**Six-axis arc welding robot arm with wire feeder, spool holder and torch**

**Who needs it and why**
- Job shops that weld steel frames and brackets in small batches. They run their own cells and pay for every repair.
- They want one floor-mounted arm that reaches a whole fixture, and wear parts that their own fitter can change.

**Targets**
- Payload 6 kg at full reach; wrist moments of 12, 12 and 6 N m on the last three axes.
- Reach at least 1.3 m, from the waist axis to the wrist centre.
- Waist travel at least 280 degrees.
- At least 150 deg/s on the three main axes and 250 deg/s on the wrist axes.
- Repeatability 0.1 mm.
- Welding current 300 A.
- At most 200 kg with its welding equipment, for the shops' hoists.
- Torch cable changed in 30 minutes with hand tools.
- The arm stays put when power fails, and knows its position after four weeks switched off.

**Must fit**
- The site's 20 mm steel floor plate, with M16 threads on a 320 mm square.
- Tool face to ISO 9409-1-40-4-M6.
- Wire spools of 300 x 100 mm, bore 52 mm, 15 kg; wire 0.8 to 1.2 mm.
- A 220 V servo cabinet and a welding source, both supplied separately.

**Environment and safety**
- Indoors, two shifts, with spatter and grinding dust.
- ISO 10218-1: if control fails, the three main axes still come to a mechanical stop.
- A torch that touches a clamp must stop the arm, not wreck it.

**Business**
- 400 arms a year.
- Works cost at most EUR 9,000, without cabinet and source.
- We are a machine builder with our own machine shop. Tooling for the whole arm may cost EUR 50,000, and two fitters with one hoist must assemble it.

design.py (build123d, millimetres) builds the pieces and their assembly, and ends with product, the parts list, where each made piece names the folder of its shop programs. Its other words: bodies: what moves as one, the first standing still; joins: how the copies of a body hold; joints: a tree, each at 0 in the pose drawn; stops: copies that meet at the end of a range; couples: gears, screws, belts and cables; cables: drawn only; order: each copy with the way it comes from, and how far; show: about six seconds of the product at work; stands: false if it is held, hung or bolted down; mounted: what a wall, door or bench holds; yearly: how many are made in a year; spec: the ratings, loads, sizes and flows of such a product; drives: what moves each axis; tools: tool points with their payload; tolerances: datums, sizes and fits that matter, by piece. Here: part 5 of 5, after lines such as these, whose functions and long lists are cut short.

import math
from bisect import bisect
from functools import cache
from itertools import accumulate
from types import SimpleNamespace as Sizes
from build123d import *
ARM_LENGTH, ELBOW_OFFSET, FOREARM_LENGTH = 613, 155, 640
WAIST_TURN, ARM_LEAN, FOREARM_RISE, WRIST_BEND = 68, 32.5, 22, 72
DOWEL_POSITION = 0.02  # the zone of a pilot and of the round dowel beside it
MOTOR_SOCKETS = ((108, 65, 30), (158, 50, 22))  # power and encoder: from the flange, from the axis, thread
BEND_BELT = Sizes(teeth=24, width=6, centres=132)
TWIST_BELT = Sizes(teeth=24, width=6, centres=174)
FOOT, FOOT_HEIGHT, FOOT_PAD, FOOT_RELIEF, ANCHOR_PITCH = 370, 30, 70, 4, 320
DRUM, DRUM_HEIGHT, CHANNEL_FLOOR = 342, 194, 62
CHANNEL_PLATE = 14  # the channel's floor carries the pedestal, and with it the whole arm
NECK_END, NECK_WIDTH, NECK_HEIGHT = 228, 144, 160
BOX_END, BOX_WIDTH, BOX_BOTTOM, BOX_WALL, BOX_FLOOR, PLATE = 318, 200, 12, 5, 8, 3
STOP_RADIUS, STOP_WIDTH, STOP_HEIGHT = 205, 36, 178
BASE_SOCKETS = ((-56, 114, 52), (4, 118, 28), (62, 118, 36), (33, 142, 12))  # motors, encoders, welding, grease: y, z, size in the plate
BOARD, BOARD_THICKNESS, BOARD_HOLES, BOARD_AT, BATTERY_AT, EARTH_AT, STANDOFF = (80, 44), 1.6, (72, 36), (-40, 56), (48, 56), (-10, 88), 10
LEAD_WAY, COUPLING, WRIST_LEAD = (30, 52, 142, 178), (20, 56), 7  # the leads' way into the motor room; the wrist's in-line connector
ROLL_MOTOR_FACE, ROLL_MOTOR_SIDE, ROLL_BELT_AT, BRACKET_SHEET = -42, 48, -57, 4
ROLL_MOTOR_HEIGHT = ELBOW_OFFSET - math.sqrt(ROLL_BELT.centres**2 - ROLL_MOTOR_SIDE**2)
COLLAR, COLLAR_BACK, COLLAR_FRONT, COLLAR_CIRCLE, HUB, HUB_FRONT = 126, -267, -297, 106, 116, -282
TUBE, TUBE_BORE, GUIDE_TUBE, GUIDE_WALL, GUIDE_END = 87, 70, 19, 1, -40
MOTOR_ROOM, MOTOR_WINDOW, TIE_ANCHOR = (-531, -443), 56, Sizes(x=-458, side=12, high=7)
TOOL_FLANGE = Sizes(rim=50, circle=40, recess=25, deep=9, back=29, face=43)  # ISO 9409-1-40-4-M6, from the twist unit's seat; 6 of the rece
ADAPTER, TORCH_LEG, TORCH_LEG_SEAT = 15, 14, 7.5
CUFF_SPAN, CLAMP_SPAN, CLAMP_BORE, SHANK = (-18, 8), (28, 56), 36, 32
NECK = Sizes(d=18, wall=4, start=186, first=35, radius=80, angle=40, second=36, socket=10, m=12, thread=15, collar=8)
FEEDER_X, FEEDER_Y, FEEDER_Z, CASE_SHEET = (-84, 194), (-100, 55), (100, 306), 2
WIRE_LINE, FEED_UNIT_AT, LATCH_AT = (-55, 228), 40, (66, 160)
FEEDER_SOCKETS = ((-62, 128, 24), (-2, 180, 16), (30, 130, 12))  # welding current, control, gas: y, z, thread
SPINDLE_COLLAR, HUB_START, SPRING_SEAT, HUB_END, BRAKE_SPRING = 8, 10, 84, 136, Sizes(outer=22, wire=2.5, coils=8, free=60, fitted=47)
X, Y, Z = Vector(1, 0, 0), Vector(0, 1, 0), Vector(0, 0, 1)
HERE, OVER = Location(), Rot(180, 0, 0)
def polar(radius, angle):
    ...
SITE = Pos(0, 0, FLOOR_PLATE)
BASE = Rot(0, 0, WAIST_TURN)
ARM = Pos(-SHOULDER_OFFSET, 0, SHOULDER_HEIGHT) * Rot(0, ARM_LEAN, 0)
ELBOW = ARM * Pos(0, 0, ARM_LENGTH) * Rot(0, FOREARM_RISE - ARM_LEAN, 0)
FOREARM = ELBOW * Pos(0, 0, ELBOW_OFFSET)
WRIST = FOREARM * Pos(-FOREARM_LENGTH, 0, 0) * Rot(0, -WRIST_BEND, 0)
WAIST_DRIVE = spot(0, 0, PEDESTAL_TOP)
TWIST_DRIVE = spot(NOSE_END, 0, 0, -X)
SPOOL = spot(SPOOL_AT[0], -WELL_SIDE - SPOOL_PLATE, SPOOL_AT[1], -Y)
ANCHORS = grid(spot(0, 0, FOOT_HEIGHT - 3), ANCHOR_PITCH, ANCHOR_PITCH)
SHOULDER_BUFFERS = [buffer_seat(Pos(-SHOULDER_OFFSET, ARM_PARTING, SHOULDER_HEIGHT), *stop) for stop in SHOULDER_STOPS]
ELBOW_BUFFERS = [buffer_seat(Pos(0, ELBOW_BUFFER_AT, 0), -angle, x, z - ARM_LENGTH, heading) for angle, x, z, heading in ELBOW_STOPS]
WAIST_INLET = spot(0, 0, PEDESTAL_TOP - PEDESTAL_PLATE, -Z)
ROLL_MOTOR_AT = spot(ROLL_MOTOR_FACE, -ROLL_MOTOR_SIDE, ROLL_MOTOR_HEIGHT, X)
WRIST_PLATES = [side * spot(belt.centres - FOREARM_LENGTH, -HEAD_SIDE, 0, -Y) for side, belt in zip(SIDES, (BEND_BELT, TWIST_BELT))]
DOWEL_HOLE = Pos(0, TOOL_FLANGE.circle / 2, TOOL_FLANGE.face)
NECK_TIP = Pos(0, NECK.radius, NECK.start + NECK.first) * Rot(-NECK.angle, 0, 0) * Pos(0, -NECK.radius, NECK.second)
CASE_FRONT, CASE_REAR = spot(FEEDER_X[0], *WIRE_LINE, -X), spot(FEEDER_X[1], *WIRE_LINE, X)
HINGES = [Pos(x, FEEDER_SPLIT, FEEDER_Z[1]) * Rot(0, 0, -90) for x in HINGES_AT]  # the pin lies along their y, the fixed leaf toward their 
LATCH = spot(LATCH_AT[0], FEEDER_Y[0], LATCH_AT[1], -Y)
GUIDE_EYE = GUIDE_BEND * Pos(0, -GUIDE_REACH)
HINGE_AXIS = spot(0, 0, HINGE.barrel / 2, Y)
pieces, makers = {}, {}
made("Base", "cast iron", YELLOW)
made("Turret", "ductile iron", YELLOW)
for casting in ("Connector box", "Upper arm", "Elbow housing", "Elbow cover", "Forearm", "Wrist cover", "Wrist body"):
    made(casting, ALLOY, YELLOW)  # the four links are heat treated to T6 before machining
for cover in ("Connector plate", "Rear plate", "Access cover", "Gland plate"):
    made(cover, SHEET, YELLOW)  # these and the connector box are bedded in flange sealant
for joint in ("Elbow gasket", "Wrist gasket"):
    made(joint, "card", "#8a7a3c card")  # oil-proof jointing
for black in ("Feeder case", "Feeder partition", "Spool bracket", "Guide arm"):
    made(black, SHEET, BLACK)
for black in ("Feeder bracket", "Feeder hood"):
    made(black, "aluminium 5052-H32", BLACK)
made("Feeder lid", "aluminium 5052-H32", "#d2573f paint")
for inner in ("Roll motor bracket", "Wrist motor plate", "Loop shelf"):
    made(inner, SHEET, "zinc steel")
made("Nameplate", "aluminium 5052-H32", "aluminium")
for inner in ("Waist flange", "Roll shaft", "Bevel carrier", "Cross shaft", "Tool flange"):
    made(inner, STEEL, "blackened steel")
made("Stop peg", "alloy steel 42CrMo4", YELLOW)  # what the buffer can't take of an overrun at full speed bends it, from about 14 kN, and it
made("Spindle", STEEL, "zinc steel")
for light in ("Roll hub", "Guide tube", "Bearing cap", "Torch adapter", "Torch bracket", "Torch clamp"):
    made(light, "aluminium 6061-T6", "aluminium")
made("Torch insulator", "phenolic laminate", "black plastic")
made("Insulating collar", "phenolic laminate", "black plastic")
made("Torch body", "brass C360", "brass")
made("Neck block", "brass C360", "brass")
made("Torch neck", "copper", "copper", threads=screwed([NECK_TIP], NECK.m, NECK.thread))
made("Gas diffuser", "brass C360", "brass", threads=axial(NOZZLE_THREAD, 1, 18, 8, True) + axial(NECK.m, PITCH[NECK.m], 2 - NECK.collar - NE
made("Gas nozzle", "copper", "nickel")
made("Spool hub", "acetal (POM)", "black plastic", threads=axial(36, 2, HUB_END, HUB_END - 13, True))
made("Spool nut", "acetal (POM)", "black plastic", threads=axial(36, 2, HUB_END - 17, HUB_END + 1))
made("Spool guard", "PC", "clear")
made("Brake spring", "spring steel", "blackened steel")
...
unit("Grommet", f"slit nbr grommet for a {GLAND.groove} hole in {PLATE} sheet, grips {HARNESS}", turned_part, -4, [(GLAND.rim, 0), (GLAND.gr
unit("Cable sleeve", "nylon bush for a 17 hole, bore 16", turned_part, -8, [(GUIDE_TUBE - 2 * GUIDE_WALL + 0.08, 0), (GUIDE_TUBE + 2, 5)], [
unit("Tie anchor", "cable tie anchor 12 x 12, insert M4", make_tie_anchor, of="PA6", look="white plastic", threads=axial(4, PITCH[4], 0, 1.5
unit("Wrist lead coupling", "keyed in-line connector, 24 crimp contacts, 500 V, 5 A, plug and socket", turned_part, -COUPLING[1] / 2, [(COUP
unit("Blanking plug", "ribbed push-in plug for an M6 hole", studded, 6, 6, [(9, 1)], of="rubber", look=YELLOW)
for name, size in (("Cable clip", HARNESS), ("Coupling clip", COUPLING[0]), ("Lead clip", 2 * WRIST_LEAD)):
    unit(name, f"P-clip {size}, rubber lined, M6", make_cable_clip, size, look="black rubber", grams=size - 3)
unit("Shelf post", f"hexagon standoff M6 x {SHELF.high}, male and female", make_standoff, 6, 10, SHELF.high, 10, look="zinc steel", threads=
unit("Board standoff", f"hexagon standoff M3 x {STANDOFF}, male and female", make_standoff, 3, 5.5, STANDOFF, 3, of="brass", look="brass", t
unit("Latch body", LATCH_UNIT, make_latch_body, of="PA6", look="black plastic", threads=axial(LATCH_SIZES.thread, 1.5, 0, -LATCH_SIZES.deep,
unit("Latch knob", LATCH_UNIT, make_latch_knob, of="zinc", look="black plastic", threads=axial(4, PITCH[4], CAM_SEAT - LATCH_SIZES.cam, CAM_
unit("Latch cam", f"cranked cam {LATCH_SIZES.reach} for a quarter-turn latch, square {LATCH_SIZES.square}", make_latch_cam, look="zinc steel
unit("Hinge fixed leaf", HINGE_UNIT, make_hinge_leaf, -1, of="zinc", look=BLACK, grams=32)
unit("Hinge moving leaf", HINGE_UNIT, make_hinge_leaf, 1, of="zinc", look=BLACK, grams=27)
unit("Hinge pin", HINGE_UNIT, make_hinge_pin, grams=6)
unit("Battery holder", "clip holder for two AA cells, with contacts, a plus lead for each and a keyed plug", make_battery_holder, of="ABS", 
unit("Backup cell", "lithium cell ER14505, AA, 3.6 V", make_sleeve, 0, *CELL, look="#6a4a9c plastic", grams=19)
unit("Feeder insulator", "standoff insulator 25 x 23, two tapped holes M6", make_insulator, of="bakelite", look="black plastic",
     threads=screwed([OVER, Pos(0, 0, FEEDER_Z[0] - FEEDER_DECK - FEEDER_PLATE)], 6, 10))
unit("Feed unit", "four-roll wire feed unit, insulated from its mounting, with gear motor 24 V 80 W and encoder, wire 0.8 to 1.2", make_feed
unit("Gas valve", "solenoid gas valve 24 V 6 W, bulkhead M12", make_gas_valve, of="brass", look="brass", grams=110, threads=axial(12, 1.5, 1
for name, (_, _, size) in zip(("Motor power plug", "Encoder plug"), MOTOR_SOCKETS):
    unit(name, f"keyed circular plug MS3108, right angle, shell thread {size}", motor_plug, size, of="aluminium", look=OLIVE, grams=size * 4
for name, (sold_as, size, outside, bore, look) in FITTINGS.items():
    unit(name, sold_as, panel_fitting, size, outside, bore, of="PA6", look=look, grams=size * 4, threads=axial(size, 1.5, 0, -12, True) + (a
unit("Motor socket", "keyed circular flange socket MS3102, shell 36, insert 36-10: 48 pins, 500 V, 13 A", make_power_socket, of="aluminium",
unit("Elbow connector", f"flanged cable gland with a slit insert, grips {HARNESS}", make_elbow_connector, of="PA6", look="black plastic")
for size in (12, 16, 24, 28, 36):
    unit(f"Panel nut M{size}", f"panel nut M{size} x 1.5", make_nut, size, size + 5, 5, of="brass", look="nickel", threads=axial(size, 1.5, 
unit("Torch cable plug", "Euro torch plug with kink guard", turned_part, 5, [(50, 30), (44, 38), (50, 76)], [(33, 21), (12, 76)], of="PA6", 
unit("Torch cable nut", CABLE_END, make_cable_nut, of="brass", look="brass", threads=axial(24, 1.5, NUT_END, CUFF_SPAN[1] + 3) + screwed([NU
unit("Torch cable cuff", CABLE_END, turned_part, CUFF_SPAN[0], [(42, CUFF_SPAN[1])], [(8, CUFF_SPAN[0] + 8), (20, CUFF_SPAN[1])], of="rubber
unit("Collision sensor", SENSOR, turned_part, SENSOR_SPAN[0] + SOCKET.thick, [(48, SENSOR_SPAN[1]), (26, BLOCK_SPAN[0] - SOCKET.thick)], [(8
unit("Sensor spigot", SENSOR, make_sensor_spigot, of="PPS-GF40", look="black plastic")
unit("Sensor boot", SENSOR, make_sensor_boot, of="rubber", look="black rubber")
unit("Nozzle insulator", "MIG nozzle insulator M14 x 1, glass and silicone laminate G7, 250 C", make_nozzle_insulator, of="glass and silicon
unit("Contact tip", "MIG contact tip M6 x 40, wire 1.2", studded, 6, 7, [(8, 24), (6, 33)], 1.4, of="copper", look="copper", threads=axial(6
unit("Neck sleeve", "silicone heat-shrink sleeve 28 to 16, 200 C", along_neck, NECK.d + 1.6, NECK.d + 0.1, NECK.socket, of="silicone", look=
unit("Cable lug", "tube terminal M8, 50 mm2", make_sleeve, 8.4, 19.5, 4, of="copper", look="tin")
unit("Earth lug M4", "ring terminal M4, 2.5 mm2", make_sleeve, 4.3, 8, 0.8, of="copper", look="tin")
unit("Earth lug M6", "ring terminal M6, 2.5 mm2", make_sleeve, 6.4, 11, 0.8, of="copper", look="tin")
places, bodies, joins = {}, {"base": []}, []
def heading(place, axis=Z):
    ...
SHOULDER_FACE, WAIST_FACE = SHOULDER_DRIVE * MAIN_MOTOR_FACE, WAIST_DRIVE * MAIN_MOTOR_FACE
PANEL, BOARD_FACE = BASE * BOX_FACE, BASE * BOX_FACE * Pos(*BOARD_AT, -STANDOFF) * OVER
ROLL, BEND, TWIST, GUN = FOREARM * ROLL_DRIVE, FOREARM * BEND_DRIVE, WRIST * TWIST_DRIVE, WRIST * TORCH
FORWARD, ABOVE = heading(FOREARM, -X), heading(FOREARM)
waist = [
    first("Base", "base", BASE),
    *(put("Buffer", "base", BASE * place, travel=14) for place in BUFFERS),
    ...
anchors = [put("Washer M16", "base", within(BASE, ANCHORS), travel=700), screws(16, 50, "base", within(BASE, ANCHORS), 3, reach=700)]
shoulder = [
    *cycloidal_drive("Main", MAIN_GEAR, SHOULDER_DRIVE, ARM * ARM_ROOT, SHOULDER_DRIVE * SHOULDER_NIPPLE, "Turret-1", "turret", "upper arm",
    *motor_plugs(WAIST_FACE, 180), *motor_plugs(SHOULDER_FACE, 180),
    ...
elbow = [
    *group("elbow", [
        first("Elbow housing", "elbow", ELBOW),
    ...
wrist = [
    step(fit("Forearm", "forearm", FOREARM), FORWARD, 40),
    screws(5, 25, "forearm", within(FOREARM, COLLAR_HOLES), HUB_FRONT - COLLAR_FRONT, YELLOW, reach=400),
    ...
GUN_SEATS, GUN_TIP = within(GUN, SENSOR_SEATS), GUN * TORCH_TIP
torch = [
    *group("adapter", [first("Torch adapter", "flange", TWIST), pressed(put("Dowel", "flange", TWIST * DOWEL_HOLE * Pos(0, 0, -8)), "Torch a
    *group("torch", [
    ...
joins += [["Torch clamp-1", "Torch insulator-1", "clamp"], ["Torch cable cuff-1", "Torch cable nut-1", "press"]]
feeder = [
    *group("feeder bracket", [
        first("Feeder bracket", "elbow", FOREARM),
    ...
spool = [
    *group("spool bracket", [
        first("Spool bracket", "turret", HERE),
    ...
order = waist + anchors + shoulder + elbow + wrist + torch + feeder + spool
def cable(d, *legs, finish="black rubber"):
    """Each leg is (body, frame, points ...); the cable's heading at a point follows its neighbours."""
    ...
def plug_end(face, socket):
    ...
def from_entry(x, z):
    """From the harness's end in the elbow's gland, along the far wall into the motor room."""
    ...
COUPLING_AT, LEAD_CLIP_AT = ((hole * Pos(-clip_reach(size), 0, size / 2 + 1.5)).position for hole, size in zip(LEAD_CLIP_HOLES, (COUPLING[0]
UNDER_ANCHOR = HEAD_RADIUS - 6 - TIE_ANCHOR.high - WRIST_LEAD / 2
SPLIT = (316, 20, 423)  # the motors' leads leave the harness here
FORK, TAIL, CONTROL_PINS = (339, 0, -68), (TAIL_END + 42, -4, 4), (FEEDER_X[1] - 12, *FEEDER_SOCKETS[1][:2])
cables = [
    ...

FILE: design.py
    cable(14, ("base", BASE, (BOX_END - 12, *BASE_SOCKETS[1][:2]), (BOX_END - 44, -4, 114), (NECK_END, -25, 103))),  # the encoder cores join the harness
    cable(6, ("base", BASE, (BOX_END - 9, *BASE_SOCKETS[3][:2]), (BOX_END - 50, 26, 138), (NECK_END, 16, 132), (160, 16, 130), (116, 24, 122), *((*polar(110, 22.5), z) for z in (84, CHANNEL_FLOOR, CHANNEL_FLOOR - CHANNEL_PLATE - 4)),
              (76, 28, 18), (50, 14, 40), (46, 4, 96), (38, 0, 120), (18, 0, WAIST_INLET.position.Z - 10)), finish="white plastic"),  # grease tube: it fills the waist reducer from below
    cable(3.5, ("base", PANEL, (BASE_SOCKETS[0][0] + 16, BASE_SOCKETS[0][1] - 8, -13), (-38, 106, -28), (-26, 104, -34), (-15, 98, -22), (EARTH_AT[0] - 1, EARTH_AT[1] + 5, -2)), finish="green and yellow plastic"),
    cable(3.5, ("base", PANEL, (EARTH_AT[0] - 5, EARTH_AT[1], -2), (-32, 85, -20), (-60, 84, -44), (-68, 76, -70), (-63, 65, -80)), finish="green and yellow plastic"),
    cable(3, ("base", PANEL, (BATTERY_AT[0], BATTERY_AT[1] + 30, -10), (BATTERY_AT[0] - 10, BATTERY_AT[1] + 36, -26), (10, BOARD_AT[1] + 10, -34), (BOARD_AT[0] + 31, BOARD_AT[1], -STANDOFF - 2)), finish="red plastic"),
    cable(5, ("base", PANEL, (*BOARD_AT, -STANDOFF - 2), (BOARD_AT[0], BOARD_AT[1] + 8, -34), (-10, 100, -36), (*BASE_SOCKETS[1][:2], -10))),
    cable(10, ("turret", HERE, SPLIT, (220, -22, 424), (130, -72, 404), (40, -104, 396), (-12, -123, 404), (-36, -130, 424)), plug_end(SHOULDER_FACE, MOTOR_SOCKETS[0])),
    cable(5, ("turret", HERE, SPLIT, (220, -26, 436), (120, -82, 420), (20, -110, 416), (-36, -152, 418), (-68, -177, 436)), plug_end(SHOULDER_FACE, MOTOR_SOCKETS[1])),
    cable(10, ("turret", HERE, SPLIT, (246, -48, 402), (202, -85, 383), (167, -95, 372), (137, -82, 367)), plug_end(WAIST_FACE, MOTOR_SOCKETS[0])),
    cable(5, ("turret", HERE, SPLIT, (220, -10, 412), (150, -62, 418), (110, -66, 417)), plug_end(WAIST_FACE, MOTOR_SOCKETS[1])),
    cable(6, ("elbow", ELBOW, *from_entry(4, -12), (-30, 40, 134), (20, 30, 120), (54, 6, 98), (62, -26, 56), (60, -72, 22), (45, -92, 0))),
    cable(5, ("elbow", ELBOW, *from_entry(-6, -12), (-30, 46, 128), (14, 36, 112), (44, 10, 94), (50, -30, 58), (52, -90, 26), (36, -118, 0))),
    cable(5, ("elbow", ELBOW, *from_entry(4, 12), (-36, 32, 178), (-4, 4, 184), (20, -26, 174), (28, -ROLL_MOTOR_SIDE, ROLL_MOTOR_HEIGHT + 34))),
    cable(5, ("elbow", ELBOW, *from_entry(-6, 12), (-40, 38, 184), (0, 16, 191), (40, -22, 174), (53, -ROLL_MOTOR_SIDE, ROLL_MOTOR_HEIGHT + 28))),
    # Power, brake and encoder of bend and twist, in torsion cable for 360 degrees a metre. Between the clip in the elbow and the tie in the forearm, 590 of it take the roll
    # They part at the coupling for a change of the roll belt; their contacts are clicked into the motors' plugs after threading
    *(cable(WRIST_LEAD, ("elbow", ELBOW, *from_entry(-1, s), COUPLING_AT + Vector(-COUPLING[1] / 2, 0, s))) for s in (3.6, -3.6)),
    *(cable(WRIST_LEAD, ("elbow", ELBOW, COUPLING_AT + Vector(COUPLING[1] / 2, 0, s), *(LEAD_CLIP_AT + Vector(run, 0, s) for run in (-8, 8)), (72, 26, ELBOW_OFFSET + s), (48, 1, ELBOW_OFFSET + s)),
            ("forearm", FOREARM, *((run, 0, s) for run in (GUIDE_END + 10, GUIDE_END - 20, HUB_FRONT + 20, HUB_FRONT - 10)), (-370, s, 12), *((TIE_ANCHOR.x + run, s, UNDER_ANCHOR) for run in (14, -4)), end))
      for s, end in ((3.6, (BEND_BELT.centres - FOREARM_LENGTH + 6, 10, 27)), (-3.6, (TWIST_BELT.centres - FOREARM_LENGTH - 6, -6, 28)))),
    # In the feeder: leads of the feed motor, the valve and the sensor; welding current, gas and wire to the torch socket
    cable(5, ("elbow", FOREARM, CONTROL_PINS, (150, 10, 186), (104, 26, 208), (FEED_UNIT_AT + 32, 30, WIRE_LINE[1] - 4))),
    cable(4, ("elbow", FOREARM, CONTROL_PINS, (166, 2, 186), (160, 18, 186), (FEEDER_X[1] - 24, FEEDER_SOCKETS[2][0] - 2, FEEDER_SOCKETS[2][1] + 40))),
    cable(3, ("elbow", FOREARM, CONTROL_PINS, (172, -22, 178), (140, -36, 166), (90, -36, 146), (0, -36, 150), (-52, -40, 196), (FEEDER_X[0] + 12, WIRE_LINE[0] + 8, WIRE_LINE[1] - 10))),
    cable(14, ("elbow", FOREARM, (FEEDER_X[1] - 12, *FEEDER_SOCKETS[0][:2]), (110, -62, 128), (10, -66, 132), (-44, -66, 176), (FEEDER_X[0] + 14, WIRE_LINE[0] - 4, WIRE_LINE[1] - 12))),
    cable(6, ("elbow", FOREARM, (FEEDER_X[1] - 34, *FEEDER_SOCKETS[2][:2]), (124, 22, 130), (70, -17, 126), (10, -44, 134), (-40, -48, 180), (FEEDER_X[0] + 12, WIRE_LINE[0] + 4, WIRE_LINE[1] - 8))),
    cable(4, ("elbow", FOREARM, (FEEDER_X[1] - 12, *WIRE_LINE), (FEED_UNIT_AT + 56, *WIRE_LINE))),
    cable(4, ("elbow", FOREARM, (FEED_UNIT_AT - 56, *WIRE_LINE), (FEEDER_X[0] + 12, *WIRE_LINE))),
    cable(11, ("turret", GUIDE_EYE, (0, 0, 62), (0, 0, 100)), ("turret", HERE, (600, -146, 792), (780, -60, 820), (1005, 50, 855), (1180, 150, 928)),
          ("elbow", HERE, (1226, 210, 1035), (1120, 196, 1136), (900, 104, 1198), (710, 16, 1236)),
          ("elbow", FOREARM * CASE_REAR, (0, -6, 130), (0, 0, 62))),  # wire conduit: long enough for shoulder and elbow
    cable(37, ("elbow", FOREARM * CASE_FRONT, (0, 0, 76), (0, -4, 128)), ("elbow", FOREARM, (-300, -50, 224), (-376, -25, 194)), ("forearm", FOREARM, (-484, -20, 130), (-576, 0, 117), (-655, 0, 120), (-722, 0, 104), (-774, 0, 48)),
          ("flange", GUN, (0, 0, -66), (0, 0, CUFF_SPAN[0])), finish="black plastic"),  # torch cable in its corrugated sleeve
    cable(4, ("flange", GUN, (0, 0, CUFF_SPAN[0]), (0, 0, NECK.start), (0, 0, NECK.start + NECK.first)), ("flange", GUN * NECK_TIP, (0, 0, -NECK.second), (0, 0, 0), (0, 0, NECK.collar + 29)), finish="bright steel"),  # wire liner
    cable(3, ("flange", GUN, (19, -14, 96), (29, -20, 80), (30, -20, 40), (26, -14, -4), (20, -10, -32), (0, 0, -66))),  # the collision sensor's lead
    cable(14, ("flange", GUN, (-26, -13, 74), (-25, -28, 94), (-22, -34, 124), (-25, -28, 154), (-26, -13, 174)), finish="grey rubber")]  # 50 mm2: it takes the welding current round the collision sensor


def hinge(name, on, place, span=None, axis=Z, moves=None, **words):
    return {"name": name, "type": "hinge", "on": on, "moves": moves or name, "at": (SITE * place).position, "axis": heading(place, axis), **({"range": span} if span else {}), **words}


def reducer(rotor, joint, ratio, *between):
    return {"follows": rotor, "drive": joint, "ratio": ratio, "between": between, "unit": True}


def drive(joint, motor_name, copy, rated, peak, speed, **words):
    return {"joint": joint, "by": [f"{motor_name} motor-{copy}", f"{motor_name} motor rotor-{copy}"], "rated": rated, "peak": peak, "speed": speed, "brake": True, **words}

def copies(piece):
    shape = makers[piece]()
    return [place * shape for place in places[piece]]


if __name__ == "__main__":
    assembly = Compound(children=[
        *copies("Base"),  # Base
        *copies("Buffer"),  # Buffer
        *copies("Grease elbow"),  # Grease elbow
        *copies("Cable clip"),  # Cable clip
        *copies("Screw M6x12"),  # Screw M6x12
        *copies("Shelf post"),  # Shelf post
        *copies("Loop shelf"),  # Loop shelf
        *copies("Button screw M6x12"),  # Button screw M6x12
        *copies("Nameplate"),  # Nameplate
        *copies("Turret"),  # Turret
        *copies("Waist flange"),  # Waist flange
        *copies("Sealing ring"),  # Sealing ring
        *copies("Screw M6x8"),  # Screw M6x8
        *copies("Main shaft seal"),  # Main shaft seal
        *copies("Main case O-ring"),  # Main case O-ring
        *copies("Main reducer case"),  # Main reducer case
        *copies("Main reducer carrier"),  # Main reducer carrier
        *copies("Main reducer input gear"),  # Main reducer input gear
        *copies("Screw M8x40"),  # Screw M8x40
        *copies("Main motor"),  # Main motor
        *copies("Main motor rotor"),  # Main motor rotor
        *copies("Screw M8x25"),  # Screw M8x25
        *copies("Screw M6x40"),  # Screw M6x40
        *copies("Main carrier O-ring"),  # Main carrier O-ring
        *copies("Link dowel"),  # Link dowel
        *copies("Stop peg"),  # Stop peg
        *copies("Set screw M5x8"),  # Set screw M5x8
        *copies("Screw M6x10"),  # Screw M6x10
        *copies("Gland plate"),  # Gland plate
        *copies("Grommet"),  # Grommet
        *copies("Painted screw M5x12"),  # Painted screw M5x12
        *copies("Screw M12x45"),  # Screw M12x45
        *copies("Connector box"),  # Connector box
        *copies("Screw M6x20"),  # Screw M6x20
        *copies("Earth lug M6"),  # Earth lug M6
        *copies("Connector plate"),  # Connector plate
        *copies("Motor socket"),  # Motor socket
        *copies("Screw M4x8"),  # Screw M4x8
        *copies("Encoder socket"),  # Encoder socket
        *copies("Panel nut M28"),  # Panel nut M28
        *copies("Welding socket"),  # Welding socket
        *copies("Panel nut M36"),  # Panel nut M36
        *copies("Bulkhead nipple"),  # Bulkhead nipple
        *copies("Panel nut M12"),  # Panel nut M12
        *copies("Board standoff"),  # Board standoff
        *copies("Battery board"),  # Battery board
        *copies("Screw M3x6"),  # Screw M3x6
        *copies("Battery holder"),  # Battery holder
        *copies("Screw M3x5"),  # Screw M3x5
        *copies("Backup cell"),  # Backup cell
        *copies("Button screw M4x10"),  # Button screw M4x10
        *copies("Earth lug M4"),  # Earth lug M4
        *copies("Lock nut M4"),  # Lock nut M4
        *copies("Screw M5x12"),  # Screw M5x12
        *copies("Washer M16"),  # Washer M16
        *copies("Screw M16x50"),  # Screw M16x50
        *copies("Grease nipple"),  # Grease nipple
        *copies("Motor power plug"),  # Motor power plug
        *copies("Encoder plug"),  # Encoder plug
        *copies("Upper arm"),  # Upper arm
        *copies("Washer M12"),  # Washer M12
        *copies("Elbow housing"),  # Elbow housing
        *copies("Elbow shaft seal"),  # Elbow shaft seal
        *copies("Elbow case O-ring"),  # Elbow case O-ring
        *copies("Elbow reducer case"),  # Elbow reducer case
        *copies("Elbow reducer carrier"),  # Elbow reducer carrier
        *copies("Elbow reducer input gear"),  # Elbow reducer input gear
        *copies("Screw M6x30"),  # Screw M6x30
        *copies("Elbow grease nipple"),  # Elbow grease nipple
        *copies("Elbow motor"),  # Elbow motor
        *copies("Elbow motor rotor"),  # Elbow motor rotor
        *copies("Screw M5x16"),  # Screw M5x16
        *copies("Screw M5x40"),  # Screw M5x40
        *copies("Elbow carrier O-ring"),  # Elbow carrier O-ring
        *copies("Blanking plug"),  # Blanking plug
        *copies("Elbow connector"),  # Elbow connector
        *copies("Wrist lead coupling"),  # Wrist lead coupling
        *copies("Coupling clip"),  # Coupling clip
        *copies("Lead clip"),  # Lead clip
        *copies("Roll reducer case"),  # Roll reducer case
        *copies("Roll reducer output"),  # Roll reducer output
        *copies("Roll reducer input"),  # Roll reducer input
        *copies("Small dowel"),  # Small dowel
        *copies("Roll shaft"),  # Roll shaft
        *copies("Set screw M5x6"),  # Set screw M5x6
        *copies("Screw M3x14"),  # Screw M3x14
        *copies("Roll bearing outer ring"),  # Roll bearing outer ring
        *copies("Roll bearing inner ring"),  # Roll bearing inner ring
        *copies("Roll shaft pulley"),  # Roll shaft pulley
        *copies("Set screw M4x6"),  # Set screw M4x6
        *copies("Roll hub"),  # Roll hub
        *copies("Diamond dowel"),  # Diamond dowel
        *copies("Guide tube"),  # Guide tube
        *copies("Screw M4x20"),  # Screw M4x20
        *copies("Cable sleeve"),  # Cable sleeve
        *copies("Roll motor bracket"),  # Roll motor bracket
        *copies("Roll motor"),  # Roll motor
        *copies("Roll motor rotor"),  # Roll motor rotor
        *copies("Screw M4x10"),  # Screw M4x10
        *copies("Roll motor pulley"),  # Roll motor pulley
        *copies("Roll belt"),  # Roll belt
        *copies("Washer M10"),  # Washer M10
        *copies("Screw M10x45"),  # Screw M10x45
        *copies("Rear plate"),  # Rear plate
        *copies("Painted screw M4x10"),  # Painted screw M4x10
        *copies("Access cover"),  # Access cover
        *copies("Elbow gasket"),  # Elbow gasket
        *copies("Elbow cover"),  # Elbow cover
        *copies("Painted screw M5x16"),  # Painted screw M5x16
        *copies("Forearm"),  # Forearm
        *copies("Painted screw M5x25"),  # Painted screw M5x25
        *copies("Tie anchor"),  # Tie anchor
        *copies("Painted button screw M4x10"),  # Painted button screw M4x10
        *copies("Wrist body"),  # Wrist body
        *copies("Bend reducer case"),  # Bend reducer case
        *copies("Bend reducer output"),  # Bend reducer output
        *copies("Bend reducer input"),  # Bend reducer input
        *copies("Screw M3x10"),  # Screw M3x10
        *copies("Screw M4x14"),  # Screw M4x14
        *copies("Twist reducer case"),  # Twist reducer case
        *copies("Twist reducer output"),  # Twist reducer output
        *copies("Twist reducer input"),  # Twist reducer input
        *copies("Gear spacer"),  # Gear spacer
        *copies("Gear shim"),  # Gear shim
        *copies("Mitre gear"),  # Mitre gear
        *copies("Set screw M3x4"),  # Set screw M3x4
        *copies("Bevel carrier"),  # Bevel carrier
        *copies("Bevel carrier O-ring"),  # Bevel carrier O-ring
        *copies("Cross shaft bearing outer ring"),  # Cross shaft bearing outer ring
        *copies("Cross shaft bearing inner ring"),  # Cross shaft bearing inner ring
        *copies("Cross shaft"),  # Cross shaft
        *copies("Bearing cap"),  # Bearing cap
        *copies("Wrist bearing outer ring"),  # Wrist bearing outer ring
        *copies("Wrist bearing inner ring"),  # Wrist bearing inner ring
        *copies("Wrist shaft seal"),  # Wrist shaft seal
        *copies("Pulley spacer"),  # Pulley spacer
        *copies("Plain wrist pulley"),  # Plain wrist pulley
        *copies("Set screw M3x6"),  # Set screw M3x6
        *copies("Wrist motor plate"),  # Wrist motor plate
        *copies("Wrist motor"),  # Wrist motor
        *copies("Wrist motor rotor"),  # Wrist motor rotor
        *copies("Washer M4"),  # Washer M4
        *copies("Wrist pulley"),  # Wrist pulley
        *copies("Bend belt"),  # Bend belt
        *copies("Twist belt"),  # Twist belt
        *copies("Tool flange"),  # Tool flange
        *copies("Flange dowel"),  # Flange dowel
        *copies("Flange cap"),  # Flange cap
        *copies("Wrist gasket"),  # Wrist gasket
        *copies("Wrist cover"),  # Wrist cover
        *copies("Screw M3x16"),  # Screw M3x16
        *copies("Torch adapter"),  # Torch adapter
        *copies("Dowel"),  # Dowel
        *copies("Torch clamp"),  # Torch clamp
        *copies("Torch body"),  # Torch body
        *copies("Torch insulator"),  # Torch insulator
        *copies("Torch pin"),  # Torch pin
        *copies("Torch bracket"),  # Torch bracket
        *copies("Button screw M5x25"),  # Button screw M5x25
        *copies("Spigot O-ring"),  # Spigot O-ring
        *copies("Collision sensor"),  # Collision sensor
        *copies("Sensor boot"),  # Sensor boot
        *copies("Sensor spigot"),  # Sensor spigot
        *copies("Torch neck"),  # Torch neck
        *copies("Neck block"),  # Neck block
        *copies("Neck sleeve"),  # Neck sleeve
        *copies("Gas diffuser"),  # Gas diffuser
        *copies("Contact tip"),  # Contact tip
        *copies("Gas nozzle"),  # Gas nozzle
        *copies("Nozzle insulator"),  # Nozzle insulator
        *copies("Set screw M6x12"),  # Set screw M6x12
        *copies("Cable lug"),  # Cable lug
        *copies("Conical washer M8"),  # Conical washer M8
        *copies("Button screw M8x16"),  # Button screw M8x16
        *copies("Insulating collar"),  # Insulating collar
        *copies("Torch cable nut"),  # Torch cable nut
        *copies("Torch cable cuff"),  # Torch cable cuff
        *copies("Button screw M4x6"),  # Button screw M4x6
        *copies("Screw M6x35"),  # Screw M6x35
        *copies("Feeder bracket"),  # Feeder bracket
        *copies("Feeder insulator"),  # Feeder insulator
        *copies("Screw M6x16"),  # Screw M6x16
        *copies("Feeder case"),  # Feeder case
        *copies("Clinch nut M4"),  # Clinch nut M4
        *copies("Button screw M6x10"),  # Button screw M6x10
        *copies("Euro socket"),  # Euro socket
        *copies("Wire coupling"),  # Wire coupling
        *copies("Current plug"),  # Current plug
        *copies("Panel nut M24"),  # Panel nut M24
        *copies("Control plug"),  # Control plug
        *copies("Panel nut M16"),  # Panel nut M16
        *copies("Gas valve"),  # Gas valve
        *copies("Feeder partition"),  # Feeder partition
        *copies("Feed unit"),  # Feed unit
        *copies("Button screw M4x8"),  # Button screw M4x8
        *copies("Feeder hood"),  # Feeder hood
        *copies("Feeder lid"),  # Feeder lid
        *copies("Latch body"),  # Latch body
        *copies("Latch knob"),  # Latch knob
        *copies("Latch cam"),  # Latch cam
        *copies("Hinge fixed leaf"),  # Hinge fixed leaf
        *copies("Hinge pin"),  # Hinge pin
        *copies("Hinge moving leaf"),  # Hinge moving leaf
        *copies("Sunk screw M4x12"),  # Sunk screw M4x12
        *copies("Torch cable plug"),  # Torch cable plug
        *copies("Spool bracket"),  # Spool bracket
        *copies("Guide arm"),  # Guide arm
        *copies("Washer M5"),  # Washer M5
        *copies("Screw M5x10"),  # Screw M5x10
        *copies("Spool guard"),  # Spool guard
        *copies("Button screw M5x8"),  # Button screw M5x8
        *copies("Spindle"),  # Spindle
        *copies("Lock nut M16"),  # Lock nut M16
        *copies("Friction washer"),  # Friction washer
        *copies("Spool hub"),  # Spool hub
        *copies("Button screw M5x12"),  # Button screw M5x12
        *copies("Drive pin"),  # Drive pin
        *copies("Brake spring"),  # Brake spring
        *copies("Hub stop"),  # Hub stop
        *copies("Brake nut"),  # Brake nut
        *copies("Spool nut"),  # Spool nut
    ])


def dowel_to_pilots(place, hole_at, pilots_at):
    """Datum A is the joint face, from which the heights count; B is the first pilot."""
    f = TOOL_FLANGE
    face, hole = place * Pos(f.circle / 2, 0, f.face), place * DOWEL_HOLE * Pos(0, 0, hole_at)
    pilots = [place * Pos(f.recess / 2, 0, f.face + z) for z in pilots_at]
    return {"datums": [face.position, pilots[0].position], "features": [{"at": at.position, "position": DOWEL_POSITION} for at in (hole, *pilots)]}


ELBOW_ANGLE = FOREARM_RISE - ARM_LEAN
FLOOR_BOLTS = [f"Screw M16x50-{k + 1}" for k in range(len(ANCHORS))]
product = {
    "name": "Six-axis arc welding robot",
    "yearly": 400,
    "pieces": pieces,
    "bodies": bodies,
    "joins": joins,
    # The ranges are the bare arm's. The controller narrows them where feeder, spool holder, torch or its cable would foul
    # Only the shoulder's 55 degrees back allow for the spool holder: its buffer, squeezed to half, halts the arm at 65
    # Waist, shoulder and elbow meet a buffer 2 degrees past each end; the wrist's limits are the controller's alone
    "joints": [
        hinge("waist", "base", HERE, [WAIST_TURN - 165, WAIST_TURN + 165], moves="turret"),
        hinge("shoulder", "turret", ARM, [-135 - ARM_LEAN, 55 - ARM_LEAN], Y, "upper arm"),
        hinge("elbow", "upper arm", ELBOW, [-83 - ELBOW_ANGLE, 170 - ELBOW_ANGLE], Y),
        hinge("roll", "elbow", ROLL, [-180, 180], moves="forearm"),
        hinge("bend", "forearm", WRIST, [WRIST_BEND - 130, WRIST_BEND + 130], Y, "wrist"),
        hinge("twist", "wrist", TWIST, [-360, 360], moves="flange"),
        hinge("waist rotor", "turret", WAIST_DRIVE),
        hinge("shoulder rotor", "turret", ARM, axis=Y),
        hinge("elbow rotor", "elbow", ELBOW, axis=Y),
        hinge("roll shaft", "elbow", ROLL),
        hinge("roll rotor", "elbow", ELBOW * ROLL_MOTOR_AT, axis=-Z),
        hinge("bend input", "forearm", WRIST, axis=Y),
        hinge("bend rotor", "forearm", FOREARM * WRIST_PLATES[0], axis=-Z),
        hinge("twist input", "wrist", TWIST),
        hinge("cross shaft", "wrist", WRIST, axis=Y),
        hinge("twist rotor", "forearm", FOREARM * WRIST_PLATES[1]),
        hinge("spool hub", "turret", SPOOL, holds_by=["Friction washer-1", "Spool hub-1"]),  # the brake spring presses them together with about 90 N
        hinge("lid", "elbow", FOREARM * HINGES[0] * HINGE_AXIS, [0, 180], -Z, holds_by=["Hinge fixed leaf-1", "Hinge moving leaf-1"], after={"latch": 90}),
        hinge("latch", "lid", FOREARM * LATCH, [0, 90], holds_by=["Latch body-1", "Latch knob-1"])],
    "stops": [{"joint": "lid", "at": 0, "between": ["Feeder lid-1", "Feeder case-1"]}],
    "couples": [
        reducer("waist rotor", "waist", -121, "Main reducer input gear-1", "Main reducer carrier-1"),
        reducer("shoulder rotor", "shoulder", 121, "Main reducer input gear-2", "Main reducer carrier-2"),
        reducer("elbow rotor", "elbow", -121, "Elbow reducer input gear-1", "Elbow reducer carrier-1"),
        reducer("roll shaft", "roll", -80, "Roll reducer input-1", "Roll reducer output-1"),
        reducer("bend input", "bend", -80, "Bend reducer input-1", "Bend reducer output-1"),
        reducer("twist input", "twist", -50, "Twist reducer input-1", "Twist reducer output-1"),
        {"follows": "roll rotor", "drive": "roll shaft", "between": ["Roll motor pulley-1", "Roll shaft pulley-1"], "belt": "Roll belt-1"},
        {"follows": "bend rotor", "drive": "bend input", "between": ["Wrist pulley-1", "Plain wrist pulley-1"], "belt": "Bend belt-1"},
        {"follows": "cross shaft", "drive": "twist input", "ratio": -1, "between": ["Mitre gear-2", "Mitre gear-1"]},
        {"follows": "twist rotor", "drive": "cross shaft", "between": ["Wrist pulley-2", "Plain wrist pulley-2"], "belt": "Twist belt-1"}],  # this motor also turns once for each turn of the bend
    # The reducers set the ratings, but for the bend: 0.32 N m x 80 x 70%
    "drives": [
        drive("waist", "Main", 1, 412, 1029, 175),
        drive("shoulder", "Main", 2, 412, 1029, 175),
        drive("elbow", "Elbow", 1, 167, 412, 185),
        drive("roll", "Roll", 1, 34, 74, 330),
        drive("bend", "Wrist", 1, 17, 43, 360),
        drive("twist", "Wrist", 2, 7, 23, 600, **{"with": "bend"})],
    "tools": [{"on": "Tool flange-1", "at": (SITE * TWIST * Pos(0, 0, TOOL_FLANGE.face)).position, "payload_kg": 6}],
    # The tool's dowel is round, as ISO 9409-1 has it, so its holes are held close to their pilots
    "tolerances": {
        "Tool flange": dowel_to_pilots(HERE, -4, [-2]),
        "Torch adapter": dowel_to_pilots(HERE, 4, [-2, ADAPTER + 1.5]),
        "Torch bracket": dowel_to_pilots(TWIST_DRIVE * Pos(0, 0, ADAPTER), 4, [2])},
    "cables": cables,
    "order": order,
    "stands": False,
    "mounted": ["Base-1", *FLOOR_BOLTS],
    "show": [
        {"move": {"waist": -30, "shoulder": -48, "elbow": 10, "roll": 20, "bend": 25, "twist": -40}, "seconds": 1.5},
        {"move": {"waist": 50, "shoulder": -58, "elbow": 26, "roll": 0, "bend": 18, "twist": 0}, "seconds": 1.6, "steady": True},
        {"move": {"waist": 140, "shoulder": -48, "elbow": 10, "roll": -20, "bend": 25, "twist": 40}, "seconds": 1.6, "steady": True},
        {"move": {"waist": 0, "shoulder": 0, "elbow": 0, "roll": 0, "bend": 0, "twist": 0}, "seconds": 1.6}],
    "spec": {
        "grams": 162000,
        "volts": 220,
        "loads": [
            {"on": "Stop peg-1", "newtons": 5000, "way": Y, "at": (SITE * Pos(-STOP_RADIUS, 0, STOP_HEIGHT)).position},  # the waist's peak torque
            *({"on": "Turret-1", "newtons": 12700, "way": heading(seat, -Z), "at": (SITE * seat).position} for seat in SHOULDER_BUFFERS),  # the shoulder's, on its stop lugs
            *({"on": "Elbow housing-1", "newtons": 5500, "way": heading(ELBOW * seat, -Z), "at": (SITE * ELBOW * seat).position} for seat in ELBOW_BUFFERS),  # the elbow's
            {"on": "Feeder case-1", "newtons": 200, "way": FORWARD, "at": (SITE * FOREARM * CASE_REAR).position},  # a snagged wire conduit
            {"on": "Spool hub-1", "newtons": 200, "way": -Z, "at": (SITE * SPOOL * Pos(0, 0, HUB_END / 2)).position}],  # a full spool
        "mates": [["Tool flange-1", f"PCD {TOOL_FLANGE.circle}"], ["Base-1", f"holes {ANCHOR_PITCH}"]],
        "flows": [{"of": "shielding gas", "bar": 0.3, "in": (SITE * GUN * Pos(0, 0, CUFF_SPAN[0] + 2)).position, "out": (SITE * GUN_TIP * Pos(4.6, 0, 68)).position, "bore": 2}]},
}
